A rescue service company that builds and maintains its own field equipment needs a six-wheeled rescue rover with an arm and a front scoop. Its crews search collapsed buildings where they can't safely walk. The rover drives in over rubble, pushes and scoops loose debris, and picks up small objects for an operator who works by camera and radio.

It works outdoors in rain and dust. The arm must be shielded from falling debris while the rover drives, and the electronics must stay dry. One push on an emergency stop halts every drive, but the operator keeps the picture. Panel controls are the company's stock types for 22.5 mm holes. If the rover dies inside, the crew drags it out on a rope.

The company runs a general metalworking shop and will build twenty a year. Its deburring tumbler takes only small pieces, and this volume doesn't justify hardened press or injection tools.

| Need | Target or limit |
|---|---|
| Transport space, arm stowed (length × width × height) | 1,200 × 1,150 × 850 mm |
| Mass, ready to run | 50 kg |
| Clearance under the hull | at least 220 mm |
| Uneven ground | all six wheels touch with any one on a 150 mm block |
| Slope | drive up 25°; use the arm on 15° |
| Speed on the flat | at least 0.7 m/s |
| Arm | 3 kg (30 N) at full reach; reach at least 700 mm from its shoulder; picks from the floor ahead of the wheels |
| Scoop | carries 5 kg; takes 400 N straight back on its lip |
| Supply and running time | 29 V, 3 h |

---

**What the rubble asks**

Positions are x forward and z above the ground, in mm. My mass estimate is 57 kg, or 65 kg with both payloads: 638 N, on average 106 N a wheel. The cases that size things:

- Scoop push: 400 N needs a grip of 400/559 = 0.72, about all that the tyres can give.
- Skid turn: one wheel may carry a whole side, 320 N, with 0.7 × 320 = 225 N sideways at the ground.
- Arm at full stretch with 3 kg.

**Choices that shape the rover**

| Question | Taken | Rejected, and why |
|---|---|---|
| Six wheels on the ground | Rockers with front bogies, no springs | Sprung arms: to keep a wheel on the block below twice its load, the rate is 106/150 = 0.7 N/mm, so the hull sags 150 mm |
| Turning | Skidding | Steered wheels: four more drives, while skidding needs only about 5 N m a wheel |
| Linking the rockers | Levers, rods and a bar behind the bulkhead | Bevel gearbox on the pivot line (z 500): a 100 mm box reaches 550, the stowed elbow comes down to 546 |
| Parking the arm | Bay in the hull | On the roof: 680 + 120 of shoulder + 66 of lidar above it = 866 mm, over 850 |
| Lifting the scoop | Two screw rams | Two joint units like the shoulder's: 84 N m against 129 |
| Rocker | Casting | Milling: a block of 494 × 362 × 85 mm weighs 41 kg |

**Legs that follow the block**

The rocker's legs are 430 and 462 mm long, the bogie's 262. With a middle wheel on the block, the bogie turns about 30° against its rocker; its stops allow 38°. Both front wheels of one side on the block turn each rocker about 7.5° against the hull; the limit is 20°.

In a skid turn the front wheel touches the ground 0.75 m from the pivot line. Its 225 N then puts 169 N m on the rocker's 30 mm shaft, or 64 MPa in bending. Its two bearings sit 115 mm apart in one turned housing, so welding can't pull them out of line.

The scoop's push pitches the hull with 400 N × 0.5 m, 100 N m a side. On 90 mm levers that is 1,110 N in each rod, and 30 MPa in the bar beside its bearing. Stiffness governs here: I estimate one degree of pitch, still to be measured.

**Wheels that carry their own drive**

Each gear motor sits in a fixed cup inside the rim. A floating acetal disc takes its torque to the hub, so the wheel runs on two bearings only, one on the cup and one in the outer fork cheek. Airless tyres, rubber on foam, can't go flat.

**Torque and force at each axis**

| Axis | Needs | Has, rated / peak |
|---|---|---|
| Wheel, pushing 400 N, equal shares | 400 × 0.1 / 6 = 6.7 N m | 11 / 22 |
| Turret, 15° side slope | 40 × sin 15° = 10 N m | 15 / 34 |
| Shoulder | 30 N × 0.78 m + 12.5 for the arm = 36 N m | 42 / 80 |
| Elbow | 30 × 0.52 + 5 = 21 N m | 26 / 60 |
| Wrist pitch | 30 × 0.2 + 0.6 = 6.6 N m | 8 / 11 |
| Wrist roll, load 100 mm off axis | 30 × 0.1 = 3 N m | 3 / 4.8 |
| Each finger | 30 N at a friction of 0.5 | 300 × 19/68 = 84 N before friction |
| Each ram | 400 × 0.322 / (2 × 0.048) = 1,340 N | 1,500 / 1,800 |
| Scoop tilt, teeth plumb below its axis | 400 × 0.131 = 52 N m | 48 / 58; brakes hold 80 |

The arm's joints use bought 100:1 strain wave units with their own output bearings; a slewing ring carries the turret. Wrist roll has a power-off brake like the others, though it makes the wrist 10 mm longer: without it, the 3 N m of a load off its axis could turn the gripper once the stop cuts the power. The forearm tube, 32 × 2 mm, sees 21 N m / 1,331 mm³ = 16 MPa. Each ram and its arm's pivot share one bent channel, so the ram's force stays out of the floor.

**Pieces for twenty rovers a year**

| Family | Material | Process and what it asks |
|---|---|---|
| Shell, floor, rear panel, side plates | 5052 | Laser and brake; the skins' cut edges are broken by hand |
| Most frame tubes | 6063 | Sawn to plain mitres, drilled in jigs, welded |
| Rockers | A356 | Sand cast with 1° draft; symmetrical about the parting, so one pattern serves both sides |
| Bogies, forks, most arm links | 6061 | Milled from plate, pockets mostly from one side |
| Rocker shafts, hubs, bogie pins | 7075 | Turned |
| Rims, pods, hinge blocks | PA12 | Nylon powder, no tools |
| Tyres | Rubber on foam | Cast round the foam in a simple mould |
| Scoop pan and lip | 5052; 450 HB wear steel | Bent and welded; lip screwed on for renewal |
| Covers | Polycarbonate | Routed flat |

Motors, joint units, rams, bearings, sensors and battery are bought.

**A wet bay and a dry bay**

The arm's bay is open at the nose and drains through its floor. Two clear doors and two clear flaps cover it from above. A gasketed bulkhead shuts off the electronics behind it. They have no vents: 30 W through 0.6 m² at about 8 W/m²K warms the bay some 6 K.

The stop button opens a contactor that feeds every main drive, and cuts the cover servos' supply. Computer and cameras stay on. Button, switch and charging socket sit in 22.5 mm holes in a recessed well.

Wheel leads run up inside the inner fork cheeks, away from the tyres, and along the rockers. The arm's leads run through hollow shafts, with slip rings in the wrist.

**Assembly and service**

The frame is welded first, then bulkhead, deck and differential bar go in. The shell slides on from the front and the floor closes it from below. Pivots, legs, wheels, arm and scoop follow; electronics and battery go in through the tail. Removing the rear panel reaches them again. The shell comes off only after legs and pivots, and after its sealant is cut.

**Check against the brief**

| Target | Verdict |
|---|---|
| Transport space | Met: 1,085 × 1,038 × 746 mm, within 1,200 × 1,150 × 850 |
| 50 kg | Missed: hull 19.0, legs 17.0, wheels 8.4, arm 5.5, scoop and lift 5.6, rest 1.4 = 57 kg. I see no cheap cure: hull and legs would have to be drawn anew to shed 7 kg. Before release the buyer must say whether 57 will do |
| Clearance | Met: 274 mm under the pods and the rams' levers, 250 under the scoop at rest, against 220 |
| 150 mm block | Joint travel met, 30° of 38° at the bogie and 7.5° of 20° at the rocker; climbing grip to be tested |
| Slopes | Arm torque met. Climbing takes 638 × sin 25° × 0.1 = 27 N m in all: 4.5 a wheel if shared equally, but 13.5 if the rear pair does it alone, over the rated 11 and within the peak of 22; how long the motors can give that must be worked out. Climbing, grip and tipping to be tested |
| Speed | Met: 76 rpm × 0.63 m = 0.8 m/s, over the 0.7 asked |
| Arm | Reach met, 792 mm for 700, and it gets to the floor ahead of the tyres; 3 kg is within the rated torques, but roll has no margin with the load 100 mm off its axis, so a stronger unit must be found or the offset agreed with the buyer; the hold of the fingers and the glued joints to be tested |
| Scoop, 5 kg | Lifting force met: (5 + 5.6) × 9.81 × 0.38 / (2 × 0.030) = 660 N a ram at most, of 1,500; it holds about 2.5 litres struck, so 5 kg of loose rubble must be heaped, which is to be tested |
| Scoop, 400 N | Rams met, with about 1,400 N at worst, when the teeth are plumb and the lever is down to 46 mm, plus the scoop's weight: standing, each holds 3,000; tilt missed on rated torque with the teeth plumb, where the brakes must hold; pushing that hard with the wheels is missed by the sum, 0.7 × 559 = 391 N, and the bogies rear even earlier; how near they come is to be tested. More weight is no cure at 57 kg: must the wheels push 400 N, or must the scoop only withstand it? |
| 29 V, 3 h | To be tested: 450 Wh allows a mean of 150 W |
| Rain, dust, falling debris | To be tested, but first sealed types must be specified for the lidar, the antenna, all three cameras, and the arm's joint units and grip actuator, which all stand in the wet |
| Stop and picture | Picture met; stop missed in part: power to every drive is cut, but open covers have no brake and can still sink. Before release each cover needs a friction hinge that holds its weight; the model doesn't have it. A door's weight asks 0.25 N m, so with at least as much friction its servo must give 0.5, over the rated 0.4: hinge and servo have to be worked out together |
| Rope recovery | To be tested: a tow eye is fitted, and with the brakes locked the pull is about 400 N |

Weak spots still open:

- The wrist's pitch and roll units are at the small end of what is sold and need a supplier's drawing before release.
- Only the controller limits the turret to ±60°; a hard stop has to be added, as the model has none.
- The mass sits towards the rear, so the rear wheels carry more than the others; how much, on the level and on 25°, is still to be calculated.
- In a skid turn or a hard push the drivers must limit slip and torque, or a bogie can rear: its front wheel lifts once its thrust passes 185/285 = 0.65 of its load.
- At this width the rover won't pass a 900 mm door; I have to ask the buyer whether it must.

design.py (build123d, millimetres) builds the pieces and their assembly, and ends with product, the parts list, where each made piece names the folder of its shop programs. Its other words: bodies: what moves as one, the first standing still; joins: how the copies of a body hold; joints: a tree, each at 0 in the pose drawn; stops: copies that meet at the end of a range; loops: pins that close a linkage; rolls: how it runs on the floor; cables: drawn only; order: each copy with the way it comes from, and how far; show: about six seconds of the product at work; along: threaded on before the wire is fixed; bends: pressed aside as the other moves; yearly: how many are made in a year; spec: the ratings, loads, sizes and flows of such a product; drives: what moves each axis; tools: tool points with their payload. Part 1 of 6:

FILE: design.py
"""A six-wheeled rescue rover with a rocker-bogie suspension, a stowing arm and a scoop. x is forward, y to the left."""

import math
from collections import defaultdict
from contextlib import contextmanager
from functools import cache

from build123d import *


def sin(angle):
    return math.sin(math.radians(angle))


def cos(angle):
    return math.cos(math.radians(angle))


def tan(angle):
    return math.tan(math.radians(angle))


def ring(radius, count, z=0, start=0):
    """Evenly spaced places on a circle about Z."""
    return [(radius * cos(start + 360 * k / count), radius * sin(start + 360 * k / count), z) for k in range(count)]


def corners(dx, dy, z=0):
    return [(sx * dx, sy * dy, z) for sx, sy in ((1, 1), (-1, 1), (-1, -1), (1, -1))]


# ---------------------------------------------------------------- sizes
UP, DOWN, AHEAD, BACK, LEFT, RIGHT = (0, 0, 1), (0, 0, -1), (1, 0, 0), (-1, 0, 0), (0, 1, 0), (0, -1, 0)
SIDES = {"right": -1, "left": 1}
PITCH = {3: 0.5, 4: 0.7, 5: 0.8, 6: 1, 8: 1.25, 12: 1.75, 14: 2, 20: 1.5, 22: 1}
CLEARANCE, SKIN_HOLE = {3: 3.4, 4: 4.5, 5: 5.5, 6: 6.6, 8: 9}, 4.8  # ISO 273; the skins take the coarse M4 hole
CLINCH_HOLE, RIVET_HOLE, RIVET_SINK, RIVET_HEAD = {3: 4.2, 4: 5.4, 6: 8.75}, {3: 5, 4: 6}, 0.7, 0.6  # for clinch nuts and blind rivet nuts
BEARINGS = {3201: (12, 32, 15.9, 19), 6001: (12, 28, 8, 17.1), 6002: (15, 32, 9, 20.4), 6812: (60, 78, 10, 66), 6906: (30, 47, 9, 36)}  # bore, outside, width, inner ring
KEY, KEY_H, KEY_SEAT, KEY_TOP = 8, 7, 11, 18.3  # DIN 6885 on a shaft of 30
GROMMET_HOLE, LEG_WAYS, FLOOR_WAY = 16, ring(3.4, 3, 0, 180), 2.5
DUCT_HOLE, DUCT_BORE, DECK_BORE = 20, 17.5, 16  # the last plug passes beside the two other leads
DUCT_WAYS = {5: (0, -4.5), 4: (4.6, 2), 3.5: (-4.6, 2)}  # where the lead of each diameter lies in the duct, to the left and up
PRESS = 0.02  # seats of outer rings, dowels and keys are this much under size
EDGE_BREAK = 0.3  # on sheet that is too large to tumble; the blank's edges are broken by hand
LEAD_PLUG, PLUG_WAY, LINED_WAY, LEAD_SOCKET_H = 10, 12, 11, 5  # round leads end in sealed, keyed plugs, which pass every hole on their way
RIBBON_T, RIBBON_WAY, RIBBON_SOCKET = 1.2, 7, (6, 3, 3)  # inside wrist and gripper the leads are flat, with small keyed board plugs

# Wheel: z runs outward along the axle from the tyre's middle, y up the leg
TYRE_D, TYRE_W, LUGS, LUG_W, LUG_H, TYRE_WALL = 200, 125, 40, 10.5, 3.5, 2.5
RIM_D, SEAT_D, RIM_END, RIM_FACE = 116, 108, 60, 63
SPOKE_PAIRS, SPOKE_W, SPOKE_SPREAD, SPOKE_ROOT, SPOKE_BACK = 5, 6.5, 28, 19, 52
BARREL_BORE, BARREL_MOUTH, TYRE_SHOULDER = 100.8, 51.5, 13
HUB_D, HUB_SEAT, HUB_FACE, HUB_PILOT, HUB_START, HUB_SCREW_R = 44, 59, 65, 20, 51, 16
DRIVE_DISC_D, DRIVE_DISC_T, DOG_R, DOG_D, DOG_L, DOG_PLAY = 68, 6, 23, 8, 6.3, 0.3
DUST_T = 1.2
MOTOR_D, MOTOR_FACE, MOTOR_BACK, MOTOR_FLANGE, MOTOR_PILOT, MOTOR_SCREW_R = 57, 40, -47, 44, 20, 20
CARRIER_WALL, CARRIER_BORE, CARRIER_FLANGE_D, CARRIER_BACK, CARRIER_BEARING = 4, 52.5, 80, -66, -59
CAP_SCREWS = [(35.5 * cos(a), 35.5 * sin(a)) for a in (60, 120, 240, 300)]  # the first two heads take the motor's torque
CABLE_R, MOTOR_BOOT = 20, 8
FORK_IN, CHEEK_T, CHEEK_END_R, CHEEK_REBATE = 69, 14, 25, 1.5
FORK_OUT = FORK_IN + CHEEK_T
LEG_W, LEG_T, LEG_SCREW = 74, 25, 20
CROWN_LOW, CROWN_TOP, PAD_TOP, PAD_W, LEG_SEAT, CROWN_SCREW = 114, 128, 140, 44, 137, 27
CROWN_MID = (CROWN_LOW + CROWN_TOP) / 2
CHEEK_POCKET, CHEEK_COVER_LOW, CHEEK_COVER_LAP, CHEEK_COVER_SCREWS, CHEEK_DRAINS = 12, 38, 2, [(-14, 70), (14, 70)], [(-20, 43), (20, 43)]
AXLE_THREAD, AXLE_END, AXLE_NUT_AF, AXLE_NUT_H = 12, 99, 22, 14

# Suspension
TRACK, PIVOT_X, PIVOT_Z, ROCKER_SLOPE, BOGIE_SPREAD = 840, 34, 500, 30, 185
AXLE_Z = TYRE_D / 2
BOGIE_Z = AXLE_Z + BOGIE_SPREAD
FRONT_LEG = (PIVOT_Z - BOGIE_Z) / sin(ROCKER_SLOPE)
REAR_LEG = (PIVOT_Z - AXLE_Z) / cos(ROCKER_SLOPE)
BOGIE_LEG = BOGIE_SPREAD / sin(45)
BOGIE_X = PIVOT_X + FRONT_LEG * cos(ROCKER_SLOPE)
REAR_X = PIVOT_X - REAR_LEG * sin(ROCKER_SLOPE)
ROCKER_HUB_W, ROCKER_TIP_W, CHORD, WEB, TRUSS_START, TRUSS_BAYS, DRAFT = 70, 28, 5, 5, 42, 7, 1
CLEVIS_START, CLEVIS_BASE, CLEVIS_W, CLEVIS_GAP, CLEVIS_END_R, BOSS_H = 296, 13, 85, 56, 27, 1
ROCKER_SWING, BOGIE_SWING = 20, 38
STOP_R, STOP_PIN, STOP_BUSH = 28, 8, 12
SLEEVE_D, SLEEVE_L, BOGIE_PIN = 38, 52, 15
PIVOT_THREAD, PIVOT_NUT_AF, PIVOT_NUT_H, PIVOT_STUD = 14, 36, 24, 28
SHAFT_D, SHAFT_COLLAR, SHAFT_THREAD_DEPTH, HUB_KEY_L, LEVER_KEY_L = 30, 2, 16, 63, 25

# Hull
HULL_W, BELLY, ROOF, TAIL, SKIN, BEND_R, RIM_W = 560, 346, 680, -355, 1.2, 1.5, 40
NOSE, NOSE_LOW, NOSE_TOP, CHIN_X, BROW_X, CHIN_L = 430, 533, 579, 285, 288, 60
WALL_Y = HULL_W / 2
BROW_SLOPE = math.degrees(math.atan2(ROOF - NOSE_TOP, NOSE - BROW_X))
BROW_L = math.hypot(ROOF - NOSE_TOP, NOSE - BROW_X)
CHIN_SLOPE = math.degrees(math.atan2(NOSE_LOW - BELLY, NOSE - CHIN_X))
V_APEX, V_ANGLE, RAIL_MITRE = -30, 37, 38
WINDOW_X, WINDOW_Z, WINDOW_W, WINDOW_H, POCKET_WALL, POCKET_DEPTH, POCKET_EAR = -31, 608, 74, 60, 2, 26, 9
TUBE, BEAM, TUBE_WALL, HEAVY_WALL, PLATE_T = 20, 40, 1.5, 3, 3
CRUSH_D, CRUSH_WALL = 10, 1.5  # sleeves round the bolts in the beams
SHELL_PLAY, SEAT_T = 1, 3  # the shell slides on with this much room at each side and under the roof; the flap seats then fill the latter
SIDE_SEAL_T, REAR_GASKET_T, REAR_GASKET_GAP, LIP_SEAL_T, LIP_RUB, LINK_HOLE = 1.5, 3, 2, 2, 0.6, 30
PANEL_X, ROOF_IN = TAIL + SKIN, ROOF - SKIN
FRAME_LOW, FRAME_TOP, FRAME_BACK = BELLY + SKIN, ROOF_IN - SEAT_T - RIVET_HEAD, PANEL_X + REAR_GASKET_GAP
PLATE_OUT = WALL_Y - SKIN - SHELL_PLAY
PLATE_IN = PLATE_OUT - PLATE_T
BEAM_TOP = FRAME_LOW + BEAM
DECK_TOP = BEAM_TOP + SKIN
TAIL_BEAM_X, BULKHEAD_BEAM_X, MID_BEAM_X, NOSE_BEAM_X = FRAME_BACK + TUBE / 2, V_APEX - TUBE / 2, 177, 273
BEAM_XS = (TAIL_BEAM_X, BULKHEAD_BEAM_X, MID_BEAM_X, NOSE_BEAM_X)
BULKHEAD_X = V_APEX - TUBE
LOW_TUBE_Z, MID_TUBE_Z, TOP_TUBE_Z = FRAME_LOW + BEAM / 2, 545, FRAME_TOP - TUBE / 2
STUB_X, RAIL_Z, RAIL_START, RAIL_L, DIAGONAL_Z, DIAGONAL_SLOPE, DIAGONAL_L = 256, 539, 108, 260, 488, 29, 184
PANEL_SCREW_YS, FLOOR_SCREW_YS, SHELL_SCREW_Y, TRAY_SCREW_Y = (-210, -80, 80, 210), (-220, -105, 105, 220), 258, 90
LEG_GROMMET, FLOOR_GROMMET_X, BAY_GROMMET_Y, BAY_GROMMET_Z = (-66, 440), -70, 200, 632
DUCT_Z, DUCT_RISE_X, GLAND_Z, GLAND_D, GLAND_THREAD_L = 360, 15, 410, 20, 8  # the gland lies higher than water can stand behind the chin
DRAIN_D, DRAIN_Y, DRAIN_XS, DRAIN_VALVE_XS = 10, 215, (-20, 157, 197, 253), (-315, -75)
TAIL_POST_Y, TAIL_POST_L, TAIL_POST_SCREW_ZS, BEAD_W = PLATE_IN - TUBE / 2, FRAME_TOP - TUBE - BEAM_TOP, (470, 570), 10
TOW_T, TOW_EYE_X, TOW_EYE_D, TOW_RIM = 8, TAIL - 17, 24, 10
LIDAR_X, LIDAR_D, LIDAR_BASE, LIDAR_BAND, LIDAR_CAP, LIDAR_SCREW = -76, 76, 10, 34, 22, 25
ANTENNA_X, ANTENNA_Y, ANTENNA_SCREW = -328, -245, 18
LIDAR_LEAD, ANTENNA_LEAD, ROOF_RING, ROOF_CORD, ROOF_GROOVE = (-10, 0, 0), (4, 0, 0), 16, 1.5, 1.15

# Rocker pivots and differential
HEAD_L, HEAD_D, STRUT_D, STRUT_HEAD_R, STRUT_FOOT_R, STRUT_TAP = 16, 78, 14, 29, 58, 3
HEAD_WAIST, HEAD_BORE, HEAD_SPIGOT, HEAD_SPIGOT_L, HEAD_RELIEF = 40, 35, 54, 22, 42
COLLAR_Y = (TRACK - ROCKER_HUB_W) / 2 - SHAFT_COLLAR
STRUT_RISE, HEAD_REACH = COLLAR_Y - HEAD_L - PLATE_OUT, COLLAR_Y - PLATE_IN + HEAD_L
STRUT_LEAN = math.degrees(math.atan2(STRUT_FOOT_R - STRUT_HEAD_R, STRUT_RISE))
SPIDER_HUB_D, SPIDER_LEG, SPIDER_SPOKE, SPIDER_KNEE, SPIDER_SINK = 74, 21, 16, -47, 5.5
SPACER_D, SPACER_WALL, SPACER_L = 34, 1.5, HEAD_REACH - 2 * BEARINGS[6906][2]
LEVER_L, LEVER_T, LEVER_BOSS, LEVER_HUB_L, LEVER_HUB_R, LEVER_EYE_R = 90, 14, 1.5, 12, 24, 9
END_WASHER_D, END_WASHER_T = 38, 6
LEVER_Y = PLATE_IN - HEAD_L - LEVER_BOSS - LEVER_T
BALL_W, WASHER_T, ROD_END_L, ROD_THREAD = 9, 1.6, 30, 12
LINK_Y, LINK_Z, LINK_L = LEVER_Y - WASHER_T - BALL_W / 2, PIVOT_Z - LEVER_L, 160
BAR_X, BAR_T, BAR_H, BAR_W, BAR_END_R, BAR_STEP = PIVOT_X - LINK_L, 10, 20, 68, 9, 14
BAR_CHORD, BAR_WEB, BAR_POCKET = 7, 3, (23, 185)
POST_D, POST_STUD, POST_FLATS, POST_HEAD = 16, 15, 10, 6
BRACE_ANGLE, BRACE_RUN = 50, BAR_X - BEAM / 2 - FRAME_BACK - TUBE
BAR_LOW = LINK_Z - BALL_W / 2 - WASHER_T - BAR_T
BUFFER_R, BUFFER_L = 75, 15
BUFFER_ANGLE = ROCKER_SWING + math.degrees(math.asin((LEVER_HUB_R + STOP_BUSH / 2) / BUFFER_R) - math.asin((LEVER_HUB_R - LEVER_EYE_R) / LEVER_L))
BUFFERS = [(s * BUFFER_R * sin(BUFFER_ANGLE), -BUFFER_R * cos(BUFFER_ANGLE)) for s in (-1, 1)]

# Arm
TURRET_X, BASE_T, BASE_BOLT_Y, SLEW_D, SLEW_RACE, SLEW_BORE, SLEW_H = 225, 6, 62, 130, 96, 62, 16
SLEW_OUTER_R, SLEW_INNER_R, TURRET_SCREW_R, DRIVE_PIN_R, TABLE_T, TURRET_SEAT, SLEW_SEAT = 57, 40, 33, 14, 8, 56.05, 130.03
TABLE_Z = DECK_TOP + BASE_T + SLEW_H + 1
SHOULDER_AHEAD, SHOULDER_UP, SHOULDER_R, UPRIGHT_T, UPRIGHT_Y, UPRIGHT_SINK, UPRIGHT_SCREW = 63, 52, 45, 12, -4, 2, 26
SHOULDER_CASE_R, SHOULDER_OUT_R, SHOULDER_OUT_D = 39, 29, 66
UPPER_ARM_L, UPPER_ARM_W, UPPER_ARM_T, UPPER_ARM_Y, UPPER_ARM_LEAN = 260, 38, 20, -17, 17
ARM_COVER_SCREWS, ARM_COVER_SINK, ARM_COVER_FROM, ARM_COVER_TO = [(66, 8.5), (204, -8.5)], 3, 50, 230
BARREL_D, BARREL_L, BARREL_FLOOR, ELBOW_CAP_D, ELBOW_OUT_R, ELBOW_OUT_D, ELBOW_CASE_R = 44, 17, 7, 34, 13, 40, 26
ELBOW_BOLTS = ring(ELBOW_OUT_R, 8, 0, 180)[1:]  # the cable takes the eighth place
CAP_PLUG, CAP_RING, CAP_CORD, CAP_GROOVE, CAP_SQUEEZE = 5.5, 31, 1.5, 2, 0.3
FOREARM_Y, FOREARM_DROP, FOREARM_L, FOREARM_OFFSET = 14, 25, 314, 46
HOUSING_W, HOUSING_R, HOUSING_FRONT, HOUSING_WALL, HOUSING_COVER_T = 58, 39, 84, 5, 2
HOUSING_DOME = 23  # the cover rises over the actuator's back and its cable
HOUSING_SCREWS = [(79, 30), (79, 61), (-17, 60)]
COLLAR_W, COLLAR_L, COLLAR_SCREW, FERRULE_D, FERRULE_L, FOREARM_TUBE_D, FOREARM_TUBE_WALL, FOREARM_TUBE_START = 42, 38, 15, 38, 12, 32, 2, 94
WRIST_W, WRIST_R, WRIST_GAP, WRIST_H, WRIST_SEAM, WRIST_ROOT_END, WRIST_SCREW = 54, 26, 20, 44, -78, -52, (-65, 13)
FOREARM_TUBE_L = FOREARM_L + WRIST_SEAM - 4 - FOREARM_TUBE_START
CHEEK_BEVEL, SEAM_W, SEAM_DEPTH, BARREL_SEAM, CUP_SEAM = 1.5, 1, 0.5, 4, 44
HOUSING_BEVEL, CUP_EDGE_R, CUP_SLOT, CUP_SLOT_Z, CUP_SLOT_DEPTH = 3, 3, (14, 4), 56, 2
WRIST_WAY_Z, WRIST_CHANNEL, UPRIGHT_RELIEF, TURRET_SLOT = -3, 13, 2.5, (14, 70)  # room for plugs
PITCH_D, PITCH_BACK, PITCH_SCREW_R, PITCH_SOCKET_Z = 42, -23, 15, -17
PITCH_KEY, PITCH_KEY_L, PITCH_KEY_SEAT, PITCH_KEY_TOP, RIBBON_TOP, RIBBON_HOLE = 4, 16, 18.5, 22.8, 23, 14
ROLL_CUP_D, ROLL_TOP, ROLL_SEAT, ROLL_FACE, ROLL_D, ROLL_SCREW, ROLL_OUT_R = 58, 30, 36, 77, 48, (10, 16), 11.5
PITCH_SEAT, ROLL_BORE = PITCH_D + 0.04, ROLL_D + 0.1
GRIP_BODY_D, GRIP_D, GRIP_WALL, GRIP_SCREW_Z, PALM_Z, PALM_SCREW = 42, 36, 4, 102, 120, 14
GRIP_WINDOW, GRIP_WINDOW_Z, GRIP_PLUG_T = (9, 19), 97.5, 2
FINGER_X, FINGER_Z, FINGER_L, FINGER_T, TIP_PINS, TIP_T, PAD_FROM, PAD_T, TIP_INSIDE = 19, 131, 84, 12, (36, 46), 17, 52, 1.5, -8
TIP_VEE = 8  # a V in each tip, whose lower flank hooks under round work
FINGER_SHUT, FINGER_OPEN = -6.4, 21
VEE_AT = (PAD_FROM + FINGER_L) / 2
PAD_L, VEE_SLOPE = math.hypot(TIP_VEE, VEE_AT - PAD_FROM), math.degrees(math.atan2(TIP_VEE, VEE_AT - PAD_FROM))

# Scoop
TILT_X, TILT_Z, LIFT_Y, LIFT_ARM_T, LIFT_ARM_H, CRANK_X = 537, 311, 160, 8, 28, 400
LIFT_X, LIFT_Z, ANCHOR_X, ANCHOR_Z = 190, 323, -44, 320  # the arms' pivot and the rams' lie in the pods
LIFT_ARM_L, LIFT_ARM_DROP = TILT_X - LIFT_X, LIFT_Z - TILT_Z
LIFT_LEVER, LIFT_LEVER_LEAN, LIFT_UP, LIFT_FLAT, LIFT_DOWN = 48, 38, -6, 51.3, 55  # at LIFT_FLAT the level scoop lies on the ground
BRACKET_W, BRACKET_T, BRACKET_BOLT, BRACKET_BACK, BRACKET_H, BRACKET_NOSE = 44, 3, 10, -58, 42, 303
BRACKET_GAP, GUIDE_D, GUIDE_HEAD_D, GUIDE_HEAD_H = BRACKET_W - 2 * BRACKET_T, 12, 18, 4
BRACKET_BOLT_YS = [s * LIFT_Y + k * BRACKET_BOLT for s in (-1, 1) for k in (-1, 1)]
LIFT_PIN, RAM_BUSH, RAM_D, RAM_FORK, RAM_FORK_L, RAM_NOSE = 8, 12, 36, 18, 33, 184
LIFT_AXLE, LIFT_TUBE_D, LIFT_TUBE_WALL, LIFT_BUSH_L, LIFT_COLLAR = 10, 25, 3, 14, 2
LIFT_TUBE_END, LIFT_AXLE_GROOVE = LIFT_Y + BRACKET_GAP / 2 - LIFT_COLLAR - 0.2, LIFT_Y + BRACKET_W / 2 + 0.2
POD_BACK, POD_FRONT, POD_W, POD_H, POD_WALL = -89, 249, 70, 71, 2
POD_SCREWS = [(x, y) for x in (30, 225) for y in (-28, 28)]
SCOOP_W, SCOOP_T, SCOOP_FLOOR, SCOOP_SLOPE, SCOOP_HEEL = 410, 4, 86, 8, (6, -40)
SCOOP_EDGE = (SCOOP_HEEL[0] + SCOOP_FLOOR * cos(SCOOP_SLOPE), SCOOP_HEEL[1] - SCOOP_FLOOR * sin(SCOOP_SLOPE))
SCOOP_IN = SCOOP_W / 2 - SCOOP_T
TEETH, TOOTH_L, LIP_T, LIP_LAP, LIP_PROUD, MAT_T = 15, 18, 5, 30, 8, 1
LIP_SCREW_BACK, LIP_SCREW_YS, LIP_STEP = 10, [47 * k for k in range(-4, 5)], 2
LIP_LAND, LIP_BEVEL = 1, 20
TILT_HUB_D, TILT_HUB_L, TILT_PILOT, TILT_SCREW_R, TILT_OUT_D, TILT_NOSE_D = 50, 6, 18, 14, 38, 46
TILT_CASE_D, TILT_CASE_L, TILT_MOTOR_L, TILT_CAP_L, NEMA17_W, NEMA17_HOLES = 62, 18, 38, 16, 42, 31  # a size 17 gear needs this case and length
TILT_CASE_SCREWS = [spot for start in (-20, 20) for spot in ring(27.5, 4, 0, start)]
TILT_RANGE = [-90, 55]
CRANK = SCOOP_W / 2 + TILT_HUB_L + 1 + LIFT_ARM_T / 2 - LIFT_Y

# Covers: z runs along the hinge, x over the shut cover, y out of the hull
BLOCK_L, BLOCK_T, BLOCK_REACH, BLOCK_SPAN, BLOCK_SCREW, BLOCK_SCREW_ZS, BLOCK_CABLE = 34, 13, 34, 96, 19, (-5, 39), 30
LUG_T, LUG_R = 2.5, 4  # the flat lugs of a wing servo
SEAT_REACH, SEAT_LUG_W, SEAT_LUG_Z, BUMPER_D, BUMPER_H = 40, 24, 30, 8, 2.2
LEAF_W, LEAF_T, LEAF_L, LEAF_SCREWS, PANE_T, PANE_EDGE = 8, 5, 44, (20, 37), 3, 7.5
HINGE_PIN, HINGE_HEX, HINGE_DEPTH = 6, 5, 12
SPLINE_D, SPLINE_TEETH, SPLINE_L = 5.9, 25, 4  # the servos' standard 25T spline
HORN_HUB, HORN_TIP, HORN_L, HORN_H, HORN_T, HORN_WALL = 9, 5, 10, 5.5, 2.5, 1.5
LEAF_Z = BLOCK_SPAN / 2 - LEAF_W / 2 - 0.5
DOOR_SINK, FLAP_ALONG, FLAP_INSET = 5, 225, 6
DOOR_FACE, FLAP_FACE = DOOR_SINK + 2.2 + PANE_T, -LEAF_T / 2
DOOR_OPEN, FLAP_OPEN, DOOR_SWING, FLAP_SWING = {"right": 90, "left": 165}, {"right": 80, "left": 95}, 165, 100

# Electrics
CAMERA_X, CAMERA_Y, CAMERA_Z, CAMERA_SCREW, CAMERA_FOOT_X = 274, 170, 410, 38, 298
BATTERY_X, BATTERY_L, BATTERY_W, BATTERY_H, BATTERY_SCREW, TRAY_SCREW_X = -241, 150, 230, 75, (55, 123), BAR_X - 12
UNIT_Z, UNIT_SCREW, UNIT_YS = 480, 46, (-50, 35, 120, 205)
COMPUTER_Y, BOARD_Y, UPPER_ROW_Z, COMPUTER_SCREW = -105, 95, 605, 56
BOARD_L, BOARD_W, BOARD_T, BOARD_HOLE, STANDOFF_L = 130, 80, 1.6, (60, 35), 10
BOARD_PLUGS = {"supply": (-46, -32), "stop": (-29, -32), "contactor": (-16, -32), "bus": (16, -32), "computer": (40, -32),
               "left door": (-12, 33), "left flap": (6, 33), "right flap": (24, 33), "right door": (42, 33)}
BUTTON_Z, BUTTON_YS, PANEL_HOLE, PANEL_DEVICE_L = 590, (25, 100, 155), 22.5, 42
WELL_Y, WELL_W, WELL_H, WELL_R, WELL_DEPTH, WELL_WALL, WELL_FLANGE, WELL_SLOPE = 80, 210, 100, 12, 30, 3, 17, 10
SOCKET_W, SOCKET_H = 11, 6


# ---------------------------------------------------------------- features
def frame(origin, z, x=None):
    return Location(Plane(origin, x_dir=x, z_dir=z))


def outline(*points, plane=Plane.XY):
    """A polygon; a third number rounds that corner."""
    with BuildSketch(plane) as sketch:
        Polygon(*[p[:2] for p in points], align=None)
        for p in points:
            if len(p) > 2 and p[2]:
                fillet(sketch.vertices().sort_by_distance((*p[:2], 0))[0], p[2])
    return sketch.sketch


def wrapped(*rounds, plane=Plane.XY):
    """The outline that lies taut round circles (x, y, radius), given anticlockwise."""
    spans = []
    for (x0, y0, r0), (x1, y1, r1) in zip(rounds, rounds[1:] + rounds[:1]):
        out = math.degrees(math.atan2(y1 - y0, x1 - x0) - math.acos((r0 - r1) / math.hypot(x1 - x0, y1 - y0)))
        spans.append(((x0 + r0 * cos(out), y0 + r0 * sin(out)), (x1 + r1 * cos(out), y1 + r1 * sin(out))))
    with BuildSketch(plane) as sketch:
        with BuildLine():
            for (start, end), (onward, _) in zip(spans, spans[1:] + spans[:1]):
                span = Line(start, end)
                if math.dist(end, onward) > 1e-6:
                    TangentArc(end, onward, tangent=span % 1)
        make_face()
    return sketch.sketch


def oblong(x0, y0, x1, y1, radius=0, plane=Plane.XY):
    return outline((x0, y0, radius), (x1, y0, radius), (x1, y1, radius), (x0, y1, radius), plane=plane)


def disc(d, x=0, y=0, plane=Plane.XY):
    with BuildSketch(plane) as sketch:
        with Locations((x, y)):
            Circle(d / 2)
    return sketch.sketch


def section(*points):
    """Half of a turned piece, as (radius, z)."""
    return outline(*points, plane=Plane.XZ)


def level(z):
    return Plane.XY.offset(z)


def side_plane(y):
    """The side view at y; its normal points to the right."""
    return Plane.XZ.offset(-y)


def inset(points, by, closed=False):
    """A chain of lines moved to its left."""
    spots = [Vector(*p) for p in points]
    ways = [(b - a).normalized() for a, b in zip(spots, spots[1:] + spots[:1] * closed)]
    pairs = zip([ways[-1 if closed else 0], *ways], ways if closed else [*ways, ways[-1]])
    return [tuple(p + Vector(-a.Y - b.Y, a.X + b.X) * (by / (1 + a.dot(b))))[:2] for p, (a, b) in zip(spots, pairs)]


def bent(points, thickness, radius, plane=Plane.XY):
    """The section of a bent sheet that lies to the left of a chain of lines."""
    turns = [0, *[(b[0] - a[0]) * (c[1] - b[1]) - (b[1] - a[1]) * (c[0] - b[0]) for a, b, c in zip(points, points[1:], points[2:])], 0]
    right = [(*p, turn and radius + thickness * (turn > 0)) for p, turn in zip(points, turns)]
    left = [(*p, turn and radius + thickness * (turn < 0)) for p, turn in zip(inset(points, thickness), turns)]
    return outline(*right, *left[::-1], plane=plane)


@cache
def cutter(*steps):
    with BuildPart() as tool:
        revolve(section((0, 0), *steps, *[(0, steps[-1][1])] * bool(steps[-1][0])), Axis.Z)
    return tool.part


def cut_at(spots, out, tool):
    with Locations(*[frame(spot, out) for spot in spots]):
        add(tool, mode=Mode.SUBTRACT)


def drill(spots, out, d, depth, lead=0):
    """Holes from a face that looks toward out; lead is a chamfer or a countersink."""
    cut_at(spots, out, cutter(*[(d / 2 + lead, 0)] * bool(lead), (d / 2, -lead), (d / 2, -depth)))


def countersink(spots, out, screw, depth):
    """For ISO 10642 heads."""
    drill(spots, out, CLEARANCE[screw], depth, lead=(2.24 * screw - CLEARANCE[screw]) / 2)


def counterbore(spots, out, screw, depth, head_d, head_depth):
    r = CLEARANCE[screw] / 2
    cut_at(spots, out, cutter((head_d / 2, 0), (head_d / 2, -head_depth), (r, -head_depth), (r, -depth)))


def tap(spots, out, screw, depth):
    """Blind threads, drilled three pitches deeper."""
    core, floor = round(screw - PITCH[screw] + 0.01, 1) / 2, depth + 3 * PITCH[screw]
    cut_at(spots, out, cutter((screw / 2, 0), (screw / 2, -depth), (core, -depth), (core, -floor), (0, -floor - core / tan(59))))


def seam(d, z):
    """A fine groove round a turned face."""
    revolve(oblong(d / 2 - SEAM_DEPTH, z, d / 2 + 1, z + SEAM_W, plane=Plane.XZ), Axis.Z, mode=Mode.SUBTRACT)


def at_z(spots, z):
    return [(x, y, z) for x, y, *_ in spots]


def sharp_corners(sketch):
    """The corners of an outline where its edges don't run on smoothly."""
    edges = sketch.face().outer_wire().order_edges()
    return [sketch.vertices().sort_by_distance(a @ 1)[0] for a, b in zip(edges, [*edges[1:], edges[0]]) if (a % 1).get_angle(b % 0) > 1]


def break_edges(sheet, thickness, by):
    """Chamfers the cut edges of a sheet on both faces, but for those of screw holes and bend reliefs."""
    if by:
        cuts = [face for face in sheet.faces() if any(abs(edge.length - thickness) < 0.001 for edge in face.edges())]
        cut_edges = {edge for face in cuts for edge in face.edges() if edge.length > thickness}
        outlines = [wire for face in sheet.faces() if face not in cuts for wire in face.wires() if wire.length > 50]
        chamfer([edge for wire in outlines for edge in wire.edges() if edge in cut_edges], by)


def sawn_tube(width, height, length, start=0, end=0, wall=TUBE_WALL):
    """Rectangular tube along X from 0, with mitres about Z."""
    with BuildPart() as tube:
        half = width / 2
        extrude(outline((-half * tan(start), -half), (length - half * tan(end), -half), (length + half * tan(end), half), (half * tan(start), half)),
                height / 2, both=True)
        Box(3 * length, width - 2 * wall, height - 2 * wall, mode=Mode.SUBTRACT)
    return tube.part


def bush(bore, outside, length, lead=0.3):
    with BuildPart() as part:
        revolve(section((bore / 2, 0), (outside / 2, 0), (outside / 2, length), (bore / 2, length)), Axis.Z)
        if lead:
            chamfer(part.edges().filter_by(GeomType.CIRCLE), lead)
    return part.part


def stud(d, shoulder, end):
    """The section of a threaded end from its relief at the shoulder to its chamfer."""
    way, root = math.copysign(1, end - shoulder), d / 2 - 0.7 * PITCH[d]
    return [(root, shoulder), (root, shoulder + way * 3), (d / 2, shoulder + way * (3 + d / 2 - root)), (d / 2, end - way * 1.4), (d / 2 - 1.4, end)]


# ---------------------------------------------------------------- wheels and forks
@cache
def make_tyre_foam():
    """Microcellular polyurethane, 0.5 MPa: it carries the wheel without air, and gives 3 mm under 150 N."""
    seat, room, wall, corner = SEAT_D / 2 + 0.05, TYRE_D / 2 - LUG_H - TYRE_WALL, RIM_END - TYRE_WALL, TYRE_SHOULDER - TYRE_WALL
    with BuildPart() as foam:
        revolve(section((seat, -wall), (room, -wall, corner), (room, wall, corner), (seat, wall)), Axis.Z)
    return foam.part


@cache
def make_tyre():
    """A skin with cross lugs that run over its shoulders, cast round its foam."""
    seat, crown, half = SEAT_D / 2 + 0.05, TYRE_D / 2 - LUG_H, RIM_END
    with BuildPart() as tyre:
        revolve(section((76, -half + 1), (79, -TYRE_W / 2), (TYRE_D / 2, -TYRE_W / 2, 15), (TYRE_D / 2, TYRE_W / 2, 15), (79, TYRE_W / 2), (76, half - 1)),
                Axis.Z)
        with BuildSketch():
            with PolarLocations(TYRE_D / 2 - 12, LUGS):
                Rectangle(30, LUG_W)
        extrude(amount=TYRE_W, both=True, mode=Mode.INTERSECT)
        revolve(section((seat, -half), (crown, -half, TYRE_SHOULDER), (crown, half, TYRE_SHOULDER), (seat, half)), Axis.Z)
        add(make_tyre_foam(), mode=Mode.SUBTRACT)
    return tyre.part


@cache
def make_rim():
    seat, inside, hub = SEAT_D / 2, BARREL_BORE / 2, HUB_D / 2 + 0.25
    with BuildSketch(level(SPOKE_BACK)) as star:
        with PolarLocations(SPOKE_ROOT, SPOKE_PAIRS):
            for spread in (-SPOKE_SPREAD, SPOKE_SPREAD):
                Rectangle(seat, SPOKE_W, rotation=spread, align=(Align.MIN, Align.CENTER))
        Circle(hub + 2)
    with BuildSketch(level(SPOKE_BACK)) as windows:
        Circle(inside)
        add(Pos(0, 0, -SPOKE_BACK) * star.sketch, mode=Mode.SUBTRACT)
        fillet(windows.vertices(), 1)
    with BuildPart() as rim:
        revolve(section((BARREL_MOUTH, -RIM_END), (seat - 0.5, -RIM_END), (seat, 1 - RIM_END), (seat, RIM_END), (RIM_D / 2, RIM_END), (RIM_D / 2, RIM_FACE),
                        (hub, RIM_FACE), (hub, HUB_SEAT), (HUB_PILOT / 2 + 0.1, HUB_SEAT), (HUB_PILOT / 2 + 0.1, SPOKE_BACK), (BARREL_MOUTH, SPOKE_BACK)),
                Axis.Z)
        extrude(windows.sketch, RIM_FACE - SPOKE_BACK, mode=Mode.SUBTRACT)
        drill(ring(HUB_SCREW_R, SPOKE_PAIRS, HUB_SEAT), UP, CLEARANCE[5], HUB_SEAT - SPOKE_BACK)
    return rim.part


@cache
def make_drive_disc():
    """It floats between the motor's pins and the heads of the hub's screws, so that the wheel runs on its two bearings alone.
    At the peak of 22 N m the pins press its acetal with 5 MPa and the heads with 7."""
    with BuildPart() as part:
        with BuildSketch():
            Circle(DRIVE_DISC_D / 2)
            with PolarLocations(HUB_SCREW_R, SPOKE_PAIRS):
                Circle((8.5 + DOG_PLAY) / 2, mode=Mode.SUBTRACT)  # for ISO 4762 M5 heads
            with PolarLocations(DOG_R, SPOKE_PAIRS, 180):
                Circle((DOG_D + DOG_PLAY) / 2, mode=Mode.SUBTRACT)
        extrude(amount=DRIVE_DISC_T)
    return part.part


@cache
def make_dust_disc():
    with BuildPart() as part:
        with BuildSketch():
            Circle(BARREL_MOUTH - 0.5)
            Circle(HUB_PILOT / 2 + 0.15, mode=Mode.SUBTRACT)
            with PolarLocations(HUB_SCREW_R, SPOKE_PAIRS):
                Circle(CLEARANCE[5] / 2, mode=Mode.SUBTRACT)
        extrude(amount=DUST_T)
    return part.part


@cache
def make_wheel_hub():
    pilot, journal = HUB_PILOT / 2, BEARINGS[6001][0] / 2
    with BuildPart() as hub:
        revolve(section((0, HUB_START), (pilot - 0.5, HUB_START), (pilot, HUB_START + 0.5), (pilot, HUB_SEAT), (HUB_D / 2, HUB_SEAT),
                        (HUB_D / 2, HUB_FACE - 0.5), (HUB_D / 2 - 0.5, HUB_FACE),
                        (8, HUB_FACE), (8, FORK_IN), (journal, FORK_IN), (journal, AXLE_END - 1.4), (journal - 1.4, AXLE_END), (0, AXLE_END)), Axis.Z)
        drill(ring(HUB_SCREW_R, SPOKE_PAIRS, HUB_SEAT), DOWN, 5, HUB_FACE - HUB_SEAT)
    return hub.part


@cache
def make_inner_disc():
    seat, top, pilot = (BEARINGS[6812][1] - PRESS) / 2, CARRIER_BEARING + BEARINGS[6812][2], BARREL_MOUTH - 0.15
    mouth, boss = CARRIER_FLANGE_D / 2 + 1, seat + 3
    with BuildPart() as part:
        revolve(section((mouth, -RIM_FACE), (RIM_D / 2 - 0.5, -RIM_FACE), (RIM_D / 2, -RIM_FACE + 0.5), (RIM_D / 2, -RIM_END), (pilot, -RIM_END),
                        (pilot, -RIM_END + 2.5), (pilot - 0.5, -RIM_END + 3), (boss, -RIM_END + 3), (boss, top + 2), (seat - 2.5, top + 2), (seat - 2.5, top),
                        (seat, top), (seat, -RIM_END + 0.5), (seat + 0.5, -RIM_END), (mouth, -RIM_END)), Axis.Z)
    return part.part


@cache
def make_motor_carrier():
    """A cup that carries the motor by its back. The bearing's standing ring slides on, so that the wheel comes off with it."""
    seat, room, flange, floor = BEARINGS[6812][0] / 2 - 0.01, CARRIER_BORE / 2, CARRIER_FLANGE_D / 2, MOTOR_BACK - CARRIER_WALL
    with BuildPart() as part:
        revolve(section((room + 0.5, CARRIER_BACK), (flange, CARRIER_BACK), (flange, CARRIER_BACK + 5), (seat + 2, CARRIER_BACK + 5),
                        (seat + 2, CARRIER_BEARING), (seat, CARRIER_BEARING), (seat, MOTOR_BACK - 1), (seat - 1, MOTOR_BACK), (MOTOR_PILOT / 2, MOTOR_BACK),
                        (MOTOR_PILOT / 2, floor), (room, floor), (room, CARRIER_BACK + 0.5)), Axis.Z)
        drill(ring(MOTOR_SCREW_R, 4, MOTOR_BACK, 45), UP, CLEARANCE[4], CARRIER_WALL)
        drill([(0, CABLE_R, MOTOR_BACK)], UP, LINED_WAY, CARRIER_WALL)
        drill(at_z(CAP_SCREWS, CARRIER_BACK), DOWN, 4, 5)
    return part.part


@cache
def make_carrier_cap():
    spigot, flange, pilot, thread = BEARINGS[6001][1] / 2 - 0.04, CARRIER_FLANGE_D / 2, CARRIER_BORE / 2 - 0.05, AXLE_THREAD / 2
    with BuildPart() as cap:
        revolve(section((0, -AXLE_END), (thread - 1.4, -AXLE_END), (thread, -AXLE_END + 1.4), (thread, -FORK_IN - 4), (spigot - 0.5, -FORK_IN - 4),
                        (spigot, -FORK_IN - 3.5), (spigot, -FORK_IN), (flange, -FORK_IN),
                        (flange, CARRIER_BACK), (pilot, CARRIER_BACK), (pilot, CARRIER_BACK + 1.5), (pilot - 0.5, CARRIER_BACK + 2), (0, CARRIER_BACK + 2)),
                Axis.Z)
        drill(at_z(CAP_SCREWS, -FORK_IN), DOWN, CLEARANCE[4], CARRIER_BACK + FORK_IN)
        drill([(0, CABLE_R, -FORK_IN)], DOWN, LINED_WAY, CARRIER_BACK + 2 + FORK_IN)
    return cap.part


def hexagon_nut(flats, height, thread, collar=0):
    corner = flats / 2 / cos(30)
    land = (corner - flats / 2 + 0.5) * tan(30)
    with BuildPart() as nut:
        with BuildSketch(level(-collar)):
            RegularPolygon(corner, 6)
        extrude(amount=collar + height)
        foot = [(0, -collar), (7.7, -collar), (8, 0.3 - collar), (8, 0)] if collar else [(0, 0)]
        revolve(section(*foot, (flats / 2 - 0.3, 0), (corner + 0.2, land), (corner + 0.2, height - land), (flats / 2 - 0.3, height), (0, height)), Axis.Z,
                mode=Mode.INTERSECT)
        drill([(0, 0, height)], UP, thread, collar + height)
    return nut.part


@cache
def make_axle_nut():
    """Its collar clamps the outer bearing's inner ring."""
    return hexagon_nut(AXLE_NUT_AF, AXLE_NUT_H, AXLE_THREAD, CHEEK_T - BEARINGS[6001][2] + 0.5)


@cache
def make_pivot_nut():
    return hexagon_nut(PIVOT_NUT_AF, PIVOT_NUT_H, PIVOT_THREAD)


def cheek_pocket(low, more=0, plane=Plane.XY):
    near, far, top = 23 + more, LEG_W / 2 - 4.5 + more, CROWN_LOW - 4 + more
    return outline(*[(x, y, 6 + more) for x, y in ((-near, low - more), (near, low - more), (far, top), (-far, top))], plane=plane)


def fork_cheek(holds_motor):
    """z = 0 is the face toward the tyre."""
    half = LEG_W / 2
    with BuildPart() as cheek:
        extrude(wrapped((0, 0, CHEEK_END_R), (half, CROWN_LOW, 0), (half, CROWN_TOP, 0), (-half, CROWN_TOP, 0), (-half, CROWN_LOW, 0)), CHEEK_T)
        extrude(oblong(-LEG_W, CROWN_LOW, LEG_W, CROWN_TOP + 1), CHEEK_REBATE, mode=Mode.SUBTRACT)
        extrude(cheek_pocket(CHEEK_COVER_LOW if holds_motor else 21), CHEEK_POCKET, mode=Mode.SUBTRACT)
        drill([(0, 0, 0)], DOWN, BEARINGS[6001][1] - PRESS, BEARINGS[6001][2], lead=0.5)
        drill([(0, 0, 0)], DOWN, 19, CHEEK_T)
        countersink([(s * CROWN_SCREW, CROWN_MID, CHEEK_T) for s in (-1, 1)], UP, 5, CHEEK_T)
        if holds_motor:
            drill(at_z(CAP_SCREWS[:2], 0), DOWN, 7.2, 4.5)
            # the motor's lead runs up inside the cheek, under the cap's flange, the cover and the crown's end
            extrude(wrapped((0, CABLE_R + 1.5, LINED_WAY / 2), (0, CROWN_TOP + LINED_WAY, LINED_WAY / 2)), CHEEK_POCKET, mode=Mode.SUBTRACT)
            extrude(cheek_pocket(CHEEK_COVER_LOW, CHEEK_COVER_LAP), SKIN, mode=Mode.SUBTRACT)
            for spot in CHEEK_COVER_SCREWS:
                extrude(disc(9, *spot, plane=level(SKIN)), CHEEK_POCKET - SKIN)
            tap(at_z(CHEEK_COVER_SCREWS, SKIN), DOWN, 3, 6)
    return cheek.part


@cache
def make_cheek_cover():
    """It lies flush in the inner cheek, between the lead and the tyre."""
    with BuildPart() as cover:
        extrude(cheek_pocket(CHEEK_COVER_LOW, CHEEK_COVER_LAP - 0.3), SKIN)
        drill(at_z(CHEEK_COVER_SCREWS, 0), DOWN, CLEARANCE[3], SKIN)
        drill(at_z(CHEEK_DRAINS, 0), DOWN, 4, SKIN)
    return cover.part


@cache
def make_inner_cheek():
    return fork_cheek(True)


@cache
def make_outer_cheek():
    return fork_cheek(False)


@cache
def make_fork_crown():
    """z runs up the leg from the axle, y along the axle toward the hull."""
    half, span = LEG_W / 2, FORK_IN + CHEEK_REBATE
    with BuildPart() as crown:
        extrude(oblong(-half, -span, half, span, plane=level(CROWN_LOW)), CROWN_TOP - CROWN_LOW)
        extrude(oblong(-half, -PAD_W / 2, half, PAD_W / 2, plane=level(CROWN_TOP)), PAD_TOP - CROWN_TOP)
        extrude(oblong(-LEG_W, -LEG_T / 2 - 0.05, LEG_W, LEG_T / 2 + 0.05, plane=level(LEG_SEAT)), PAD_TOP, mode=Mode.SUBTRACT)
        with BuildSketch(level(CROWN_LOW)):
            RectangleRounded(LEG_W - 8, 2 * (span - 23), 6)
            RectangleRounded(2 * CROWN_SCREW - 14, 2 * (span - 4), 6)
        extrude(amount=CROWN_TOP - CROWN_LOW - 3, mode=Mode.SUBTRACT)
        extrude(oblong(8 - LEG_SCREW, 3 - PAD_W / 2, LEG_SCREW - 8, PAD_W / 2 - 3, 6, level(CROWN_LOW)), LEG_SEAT - CROWN_LOW - 3, mode=Mode.SUBTRACT)
        drill([(s * LEG_SCREW, 0, LEG_SEAT) for s in (-1, 1)], UP, CLEARANCE[8], LEG_SEAT)
        for s in (-1, 1):
            tap([(k * CROWN_SCREW, s * span, CROWN_MID) for k in (-1, 1)], (0, s, 0), 5, 14)
    return crown.part


# ---------------------------------------------------------------- rockers and bogies
ROCKER_END, BOGIE_END = REAR_LEG - LEG_SEAT, BOGIE_LEG - LEG_SEAT
ROCKER_BOSS_D, CLEVIS_BOSS_D, TONGUE_L = 42, 40, 4


def truss_windows(last):
    """Triangles along X between the chords, their bases on the outer and the inner chord in turn."""
    bay, room = (last - TRUSS_START) / (TRUSS_BAYS - 1), LEG_W / 2 - CHORD
    for k in range(TRUSS_BAYS):
        x, s = TRUSS_START + k * bay, -1 if k % 2 else 1
        lean = WEB / 2 * math.hypot(bay, 2 * room) / (2 * room)
        yield [(x - bay + lean, -s * room, 3), (x + bay - lean, -s * room, 3), (x, s * room * (1 - 2 * lean / bay), 3)]


def rocker_casting(stock=0):
    """x runs down the front leg and y down the rear leg; the parting is z = 0. The clevis is still full."""
    half, hub, tip = LEG_W / 2, ROCKER_HUB_W / 2 - BOSS_H, ROCKER_TIP_W / 2
    with BuildPart() as rocker:
        extrude(outline((-half, -half, 32), (CLEVIS_START + 5, -half), (CLEVIS_START + 5, half), (half, half, 6), (half, ROCKER_END + 2),
                        (-half, ROCKER_END + 2)), hub, taper=DRAFT)
        extrude(outline((half, hub), (CLEVIS_START, tip), (FRONT_LEG, tip), (FRONT_LEG, hub + 1), (half, hub + 1), plane=Plane.XZ), half + 7, both=True,
                mode=Mode.SUBTRACT)
        extrude(outline((half, hub), (ROCKER_END - TONGUE_L, tip), (REAR_LEG, tip), (REAR_LEG, hub + 1), (half, hub + 1), plane=Plane.YZ), half + 7, both=True,
                mode=Mode.SUBTRACT)
        for window in truss_windows(CLEVIS_START - half):
            extrude(outline(*window), hub + 1, taper=-1.5 * DRAFT, mode=Mode.SUBTRACT)
        for window in truss_windows(ROCKER_END - half - 24):
            extrude(outline(*[(y, x, r) for x, y, r in window]), hub + 1, taper=-1.5 * DRAFT, mode=Mode.SUBTRACT)
        extrude(wrapped((CLEVIS_START + 3, half - 2, 3), (CLEVIS_START + 3, 2 - half, 3), (FRONT_LEG, 0, CLEVIS_END_R)), CLEVIS_W / 2 - BOSS_H, taper=DRAFT)
        extrude(disc(ROCKER_BOSS_D, plane=level(hub)), BOSS_H + stock, taper=3)
        extrude(disc(CLEVIS_BOSS_D, FRONT_LEG, plane=level(CLEVIS_W / 2 - BOSS_H)), BOSS_H + stock, taper=3)
        mirror(about=Plane.XY)
    return rocker.part


def clevis_gap(stock=0):
    """The room between the cheeks, with a boss on each for the bogie's spacers."""
    half = CLEVIS_GAP / 2 + 2 * BOSS_H
    with BuildPart() as gap:
        extrude(outline((CLEVIS_START + CLEVIS_BASE, -half, 4), (FRONT_LEG + 60, -half), (FRONT_LEG + 60, half), (CLEVIS_START + CLEVIS_BASE, half, 4),
                        plane=Plane.XZ), LEG_W / 2 + 25, both=True)
        for s in (-1, 1):
            extrude(outline((CLEVIS_START + CLEVIS_BASE + 6, -26, 8), (FRONT_LEG - 42, -21, 8), (FRONT_LEG - 42, 21, 8),
                            (CLEVIS_START + CLEVIS_BASE + 6, 26, 8), plane=level(s * half)), s * 6.5)
            fillet(gap.faces().sort_by(Axis.Z)[-1 if s > 0 else 0].edges(), 2.5)
            drill([(FRONT_LEG, 0, s * half)], (0, 0, s), 26, 2 * BOSS_H + stock)
    return gap.part

@cache
def make_rocker():
    with BuildPart() as rocker:
        add(rocker_casting())
        add(clevis_gap(), mode=Mode.SUBTRACT)
        extrude(oblong(-LEG_W, ROCKER_END, LEG_W, REAR_LEG), LEG_W, both=True, mode=Mode.SUBTRACT)
        with Locations(*[(0, ROCKER_END, s * (LEG_T / 2 + 5)) for s in (-1, 1)]):
            Box(2 * LEG_W, 2 * TONGUE_L, 10, mode=Mode.SUBTRACT)
        drill([(0, 0, ROCKER_HUB_W / 2)], UP, SHAFT_D, ROCKER_HUB_W, lead=0.5)
        extrude(oblong(0, -KEY / 2, KEY_TOP, KEY / 2), ROCKER_HUB_W, both=True, mode=Mode.SUBTRACT)
        drill([(FRONT_LEG, 0, CLEVIS_W / 2)], UP, BOGIE_PIN, CLEVIS_W, lead=0.5)
        drill([(FRONT_LEG - STOP_R, 0, CLEVIS_W / 2)], UP, STOP_PIN - PRESS, CLEVIS_W)
        tap([(s * LEG_SCREW, ROCKER_END, 0) for s in (-1, 1)], LEFT, 8, 16)
    return rocker.part


def bogie(inward):
    """x runs down the front leg and y down the middle leg; the pockets face the hull."""
    half = LEG_W / 2
    with BuildPart() as part:
        extrude(outline((-half, -half, half), (BOGIE_END, -half), (BOGIE_END, half), (half, half, 10), (half, BOGIE_END), (-half, BOGIE_END)), LEG_T / 2,
                both=True)
        with BuildSketch(level(inward * LEG_T / 2)):
            with Locations((67, 0), (0, 67)):
                RectangleRounded(LEG_W - 10, LEG_W - 10, 9)
            for turn in (0, 90):
                with Locations(Rot(0, 0, turn) * Pos(BOGIE_END - 25, 0)):
                    RectangleRounded(42, 2 * LEG_SCREW - 16, 9)
        extrude(amount=-inward * (LEG_T - 3), mode=Mode.SUBTRACT)
        with BuildSketch():  # the stop's slot
            SlotArc(CenterArc((0, 0), STOP_R, 135 + ROCKER_SLOPE - BOGIE_SWING, 2 * BOGIE_SWING, mode=Mode.PRIVATE), STOP_BUSH + 0.2)
        extrude(amount=LEG_T, both=True, mode=Mode.SUBTRACT)
        drill([(0, 0, inward * LEG_T / 2)], (0, 0, inward), SLEEVE_D, LEG_T, lead=0.5)
        tap([(BOGIE_END, s * LEG_SCREW, 0) for s in (-1, 1)], AHEAD, 8, 16)
        tap([(s * LEG_SCREW, BOGIE_END, 0) for s in (-1, 1)], LEFT, 8, 16)
    return part.part


@cache
def make_right_bogie():
    return bogie(1)


@cache
def make_left_bogie():
    return bogie(-1)


@cache
def make_bogie_sleeve():
    _, seat, width, _ = BEARINGS[6002]
    half, press = SLEEVE_L / 2, SLEEVE_D / 2 + 0.04
    with BuildPart() as sleeve:
        revolve(section((0, -half), (press - 0.8, -half), (press - 0.3, 0.5 - half), (press - 0.3, -LEG_T / 2 - 1), (press, -LEG_T / 2), (press, LEG_T / 2),
                        (press + 1.5, LEG_T / 2), (press + 1.5, half - 0.5), (press + 1, half), (0, half)), Axis.Z)
        drill([(0, 0, half)], UP, seat - 3, SLEEVE_L)
        for s in (-1, 1):
            drill([(0, 0, s * half)], (0, 0, s), seat - PRESS, width, lead=0.5)
    return sleeve.part


@cache
def make_bogie_pin():
    half, r = CLEVIS_W / 2 - 0.5, BOGIE_PIN / 2 - 0.01
    end = [(r, half - 0.5), (r - 0.5, half), *stud(PIVOT_THREAD, half, CLEVIS_W / 2 + PIVOT_STUD), (0, CLEVIS_W / 2 + PIVOT_STUD)]
    with BuildPart() as pin:
        revolve(section(*[(x, -z) for x, z in end[::-1]], *end), Axis.Z)
    return pin.part


@cache
def make_bogie_spacer():
    return bush(BOGIE_PIN + 0.2, 19, SLEEVE_L - 2 * BEARINGS[6002][2])


@cache
def make_thrust_ring():
    return bush(BOGIE_PIN + 0.2, 20, (CLEVIS_GAP - SLEEVE_L) / 2, lead=0)


# ---------------------------------------------------------------- rocker pivots and differential
# 400 N on the scoop's lip puts 100 N m on each shaft and 1100 N on each link. The hull then pitches about one degree: 0.4 by the shafts, 0.3 by the bar, 0.3 by its post and beam.
SHAFT_INSIDE = LEVER_Y - LEVER_HUB_L + 0.5 - COLLAR_Y
HUB_KEY_Z, LEVER_KEY_Z = SHAFT_COLLAR + ROCKER_HUB_W / 2, SHAFT_INSIDE + 1.5 + LEVER_KEY_L / 2
KEYS = ((HUB_KEY_Z, HUB_KEY_L), (LEVER_KEY_Z, LEVER_KEY_L))


@cache
def make_rocker_shaft():
    """z runs outward from the outer bearing."""
    r, collar, hub_end = SHAFT_D / 2 - 0.01, BEARINGS[6906][3] / 2 - 0.5, SHAFT_COLLAR + ROCKER_HUB_W
    with BuildPart() as shaft:
        revolve(section((0, SHAFT_INSIDE), (r - 0.3, SHAFT_INSIDE), (r, SHAFT_INSIDE + 0.3), (r, 0), (collar, 0), (collar, SHAFT_COLLAR), (r, SHAFT_COLLAR),
                        (r, hub_end - 1.5), (r - 0.5, hub_end - 1),
                        *stud(PIVOT_THREAD, hub_end - 1, hub_end + PIVOT_STUD), (0, hub_end + PIVOT_STUD)), Axis.Z)
        for middle, length in KEYS:
            with BuildSketch(Plane.YZ.offset(KEY_SEAT)):
                with Locations((0, middle)):
                    SlotOverall(length, KEY - PRESS, rotation=90)
            extrude(amount=KEY, mode=Mode.SUBTRACT)
        tap([(0, 0, SHAFT_INSIDE)], DOWN, 6, SHAFT_THREAD_DEPTH)
    return shaft.part


@cache
def make_pivot_head():
    """One turned housing for both bearings of a rocker's shaft, so that they stay in line however the frame has drawn. Its spigot sits in the spider."""
    _, seat, width, _ = BEARINGS[6906]
    spigot, waist, neck = HEAD_SPIGOT / 2, HEAD_WAIST / 2, HEAD_SPIGOT_L - HEAD_REACH
    with BuildPart() as head:
        revolve(section((0, -HEAD_REACH), (spigot - 1, -HEAD_REACH), (spigot, 1 - HEAD_REACH), (spigot, neck), (waist, neck + (spigot - waist) / tan(30)),
                        (waist, -HEAD_L), (HEAD_D / 2, -HEAD_L), (HEAD_D / 2, -0.5), (HEAD_D / 2 - 0.5, 0), (0, 0)), Axis.Z)
        drill([(0, 0, 0)], UP, HEAD_BORE, HEAD_REACH)
        for z, out in ((0, UP), (-HEAD_REACH, DOWN)):
            drill([(0, 0, z)], out, HEAD_RELIEF, width + 1.5)
            drill([(0, 0, z)], out, seat - PRESS, width, lead=0.5)
        countersink(ring(STRUT_HEAD_R + STRUT_TAP, 3), UP, 5, HEAD_L)
    return head.part


STRUT_L = STRUT_RISE / cos(STRUT_LEAN)
STRUT_FOOT_OUT = (-sin(STRUT_LEAN), 0, -cos(STRUT_LEAN))


@cache
def make_pivot_strut():
    slant = STRUT_D * tan(STRUT_LEAN)
    with BuildPart() as strut:
        Cylinder(STRUT_D / 2, 3 * STRUT_L)
        extrude(outline((-STRUT_D, slant), (STRUT_D, -slant), (STRUT_D, STRUT_L - slant), (-STRUT_D, STRUT_L + slant), plane=Plane.XZ), STRUT_D, both=True,
                mode=Mode.INTERSECT)
        aside = Vector(-cos(STRUT_LEAN), 0, sin(STRUT_LEAN)) * STRUT_TAP
        tap([aside], STRUT_FOOT_OUT, 5, 14)
        tap([Vector(0, 0, STRUT_L) - aside], -Vector(STRUT_FOOT_OUT), 5, 14)
    return strut.part


STRUT_BOLT_R = STRUT_FOOT_R - STRUT_TAP


@cache
def make_left_spider():
    """It holds the pivot head's spigot and the struts' screws, and leads their moments into three tubes; y is up, z runs inward from the side plate."""
    back, mid, low = V_APEX - PIVOT_X, MID_TUBE_Z - PIVOT_Z, BEAM_TOP - SPIDER_LEG / 2 - PIVOT_Z
    diagonal = Plane((RAIL_START - PIVOT_X, DIAGONAL_Z - PIVOT_Z), x_dir=(cos(DIAGONAL_SLOPE), -sin(DIAGONAL_SLOPE)), z_dir=UP)
    knee = diagonal.origin.X + diagonal.origin.Y / tan(DIAGONAL_SLOPE)
    legs = [[(0, 0), (mid / tan(120), mid), (back - 5, mid)], [(0, 0), BUFFERS[0], (SPIDER_KNEE, low), (back - 5, low)],
            [(0, 0), (knee, 0), tuple(diagonal.origin + diagonal.x_dir)[:2]]]
    with BuildPart() as spider:
        with BuildSketch() as plan:
            Circle(SPIDER_HUB_D / 2)
            for leg in legs:
                for start, end in zip(leg, leg[1:]):
                    add(wrapped((*start, SPIDER_LEG / 2), (*end, SPIDER_LEG / 2)))
            add(wrapped((0, 0, SPIDER_SPOKE / 2), (*BUFFERS[1], SPIDER_SPOKE / 2)))
            fillet(sharp_corners(plan), 6.5)
        extrude(amount=HEAD_L)
        extrude(oblong(back - BEAM, low - BEAM, back, mid + BEAM), HEAD_L, mode=Mode.SUBTRACT)
        extrude(oblong(0, -TUBE, TUBE, TUBE, plane=diagonal), HEAD_L, mode=Mode.SUBTRACT)
        drill([(0, 0, HEAD_L)], UP, HEAD_SPIGOT + 0.15, HEAD_L)  # the play covers what welding draws it out of round
        counterbore(ring(STRUT_BOLT_R, 3, HEAD_L), UP, 5, HEAD_L, 10, SPIDER_SINK)
        drill(at_z(BUFFERS, HEAD_L), UP, STOP_PIN - PRESS, HEAD_L)
    return spider.part


@cache
def make_right_spider():
    with BuildPart() as spider:
        mirror(make_left_spider(), about=Plane.XZ)
    return spider.part


@cache
def make_bearing_spacer():
    """It lets the shaft's end screw clamp both inner rings."""
    return bush(SPACER_D - 2 * SPACER_WALL, SPACER_D, SPACER_L, lead=0)


def differential_lever(hand):
    """x points down and z outward; the keyway lies along the rocker's front leg."""
    with BuildPart() as lever:
        extrude(wrapped((0, 0, LEVER_HUB_R), (LEVER_L, 0, LEVER_EYE_R)), LEVER_T)
        extrude(disc(BEARINGS[6906][3] - 0.5, plane=level(LEVER_T)), LEVER_BOSS)
        extrude(disc(2 * LEVER_HUB_R - 1), -LEVER_HUB_L)
        drill([(0, 0, LEVER_T + LEVER_BOSS)], UP, SHAFT_D, LEVER_HUB_L + LEVER_T + LEVER_BOSS, lead=0.5)
        extrude(oblong(0, -KEY / 2, KEY_TOP, KEY / 2, plane=Plane.XY.rotated((0, 0, hand * (ROCKER_SLOPE - 90)))), 2 * LEVER_T, both=True, mode=Mode.SUBTRACT)
        drill([(LEVER_L, 0, LEVER_T)], UP, 6, LEVER_T)
    return lever.part


@cache
def make_right_lever():
    return differential_lever(-1)


@cache
def make_left_lever():
    return differential_lever(1)


@cache
def make_end_washer():
    return bush(CLEARANCE[6], END_WASHER_D, END_WASHER_T, lead=0)


@cache
def make_differential_bar():
    """A tapered channel, open below; its web and its double-row bearing lie near the plane of the links."""
    _, seat, width, inner = BEARINGS[3201]
    half, (near, far) = BAR_W / 2, BAR_POCKET
    wide, narrow = (half - BAR_CHORD - (half - BAR_END_R) * x / LINK_Y for x in BAR_POCKET)
    with BuildPart() as bar:
        extrude(wrapped((LINK_Y, 0, BAR_END_R), (0, half - 20, 20), (-LINK_Y, 0, BAR_END_R), (0, 20 - half, 20)), BAR_H)
        for s in (-1, 1):
            extrude(outline((s * near, -wide, 6), (s * far, -narrow, 6), (s * far, narrow, 6), (s * near, wide, 6)), BAR_H - BAR_WEB, mode=Mode.SUBTRACT)
            extrude(oblong(s * LINK_Y - BAR_STEP, -half, s * LINK_Y + BAR_STEP, half, plane=level(BAR_T)), BAR_H, mode=Mode.SUBTRACT)
        drill([(0, 0, BAR_H)], UP, seat - PRESS, width, lead=0.5)
        drill([(0, 0, BAR_H)], UP, inner + 7, BAR_H)
        drill([(s * LINK_Y, 0, 0) for s in (-1, 1)], DOWN, 6, BAR_T)
    return bar.part


POST_FOOT, POST_GROOVE, BAR_SEAT = BEAM_TOP - TUBE + HEAVY_WALL - BAR_LOW, BAR_H + 0.05, BAR_H - BEARINGS[3201][2]
POST_TOP = POST_GROOVE + 4.5
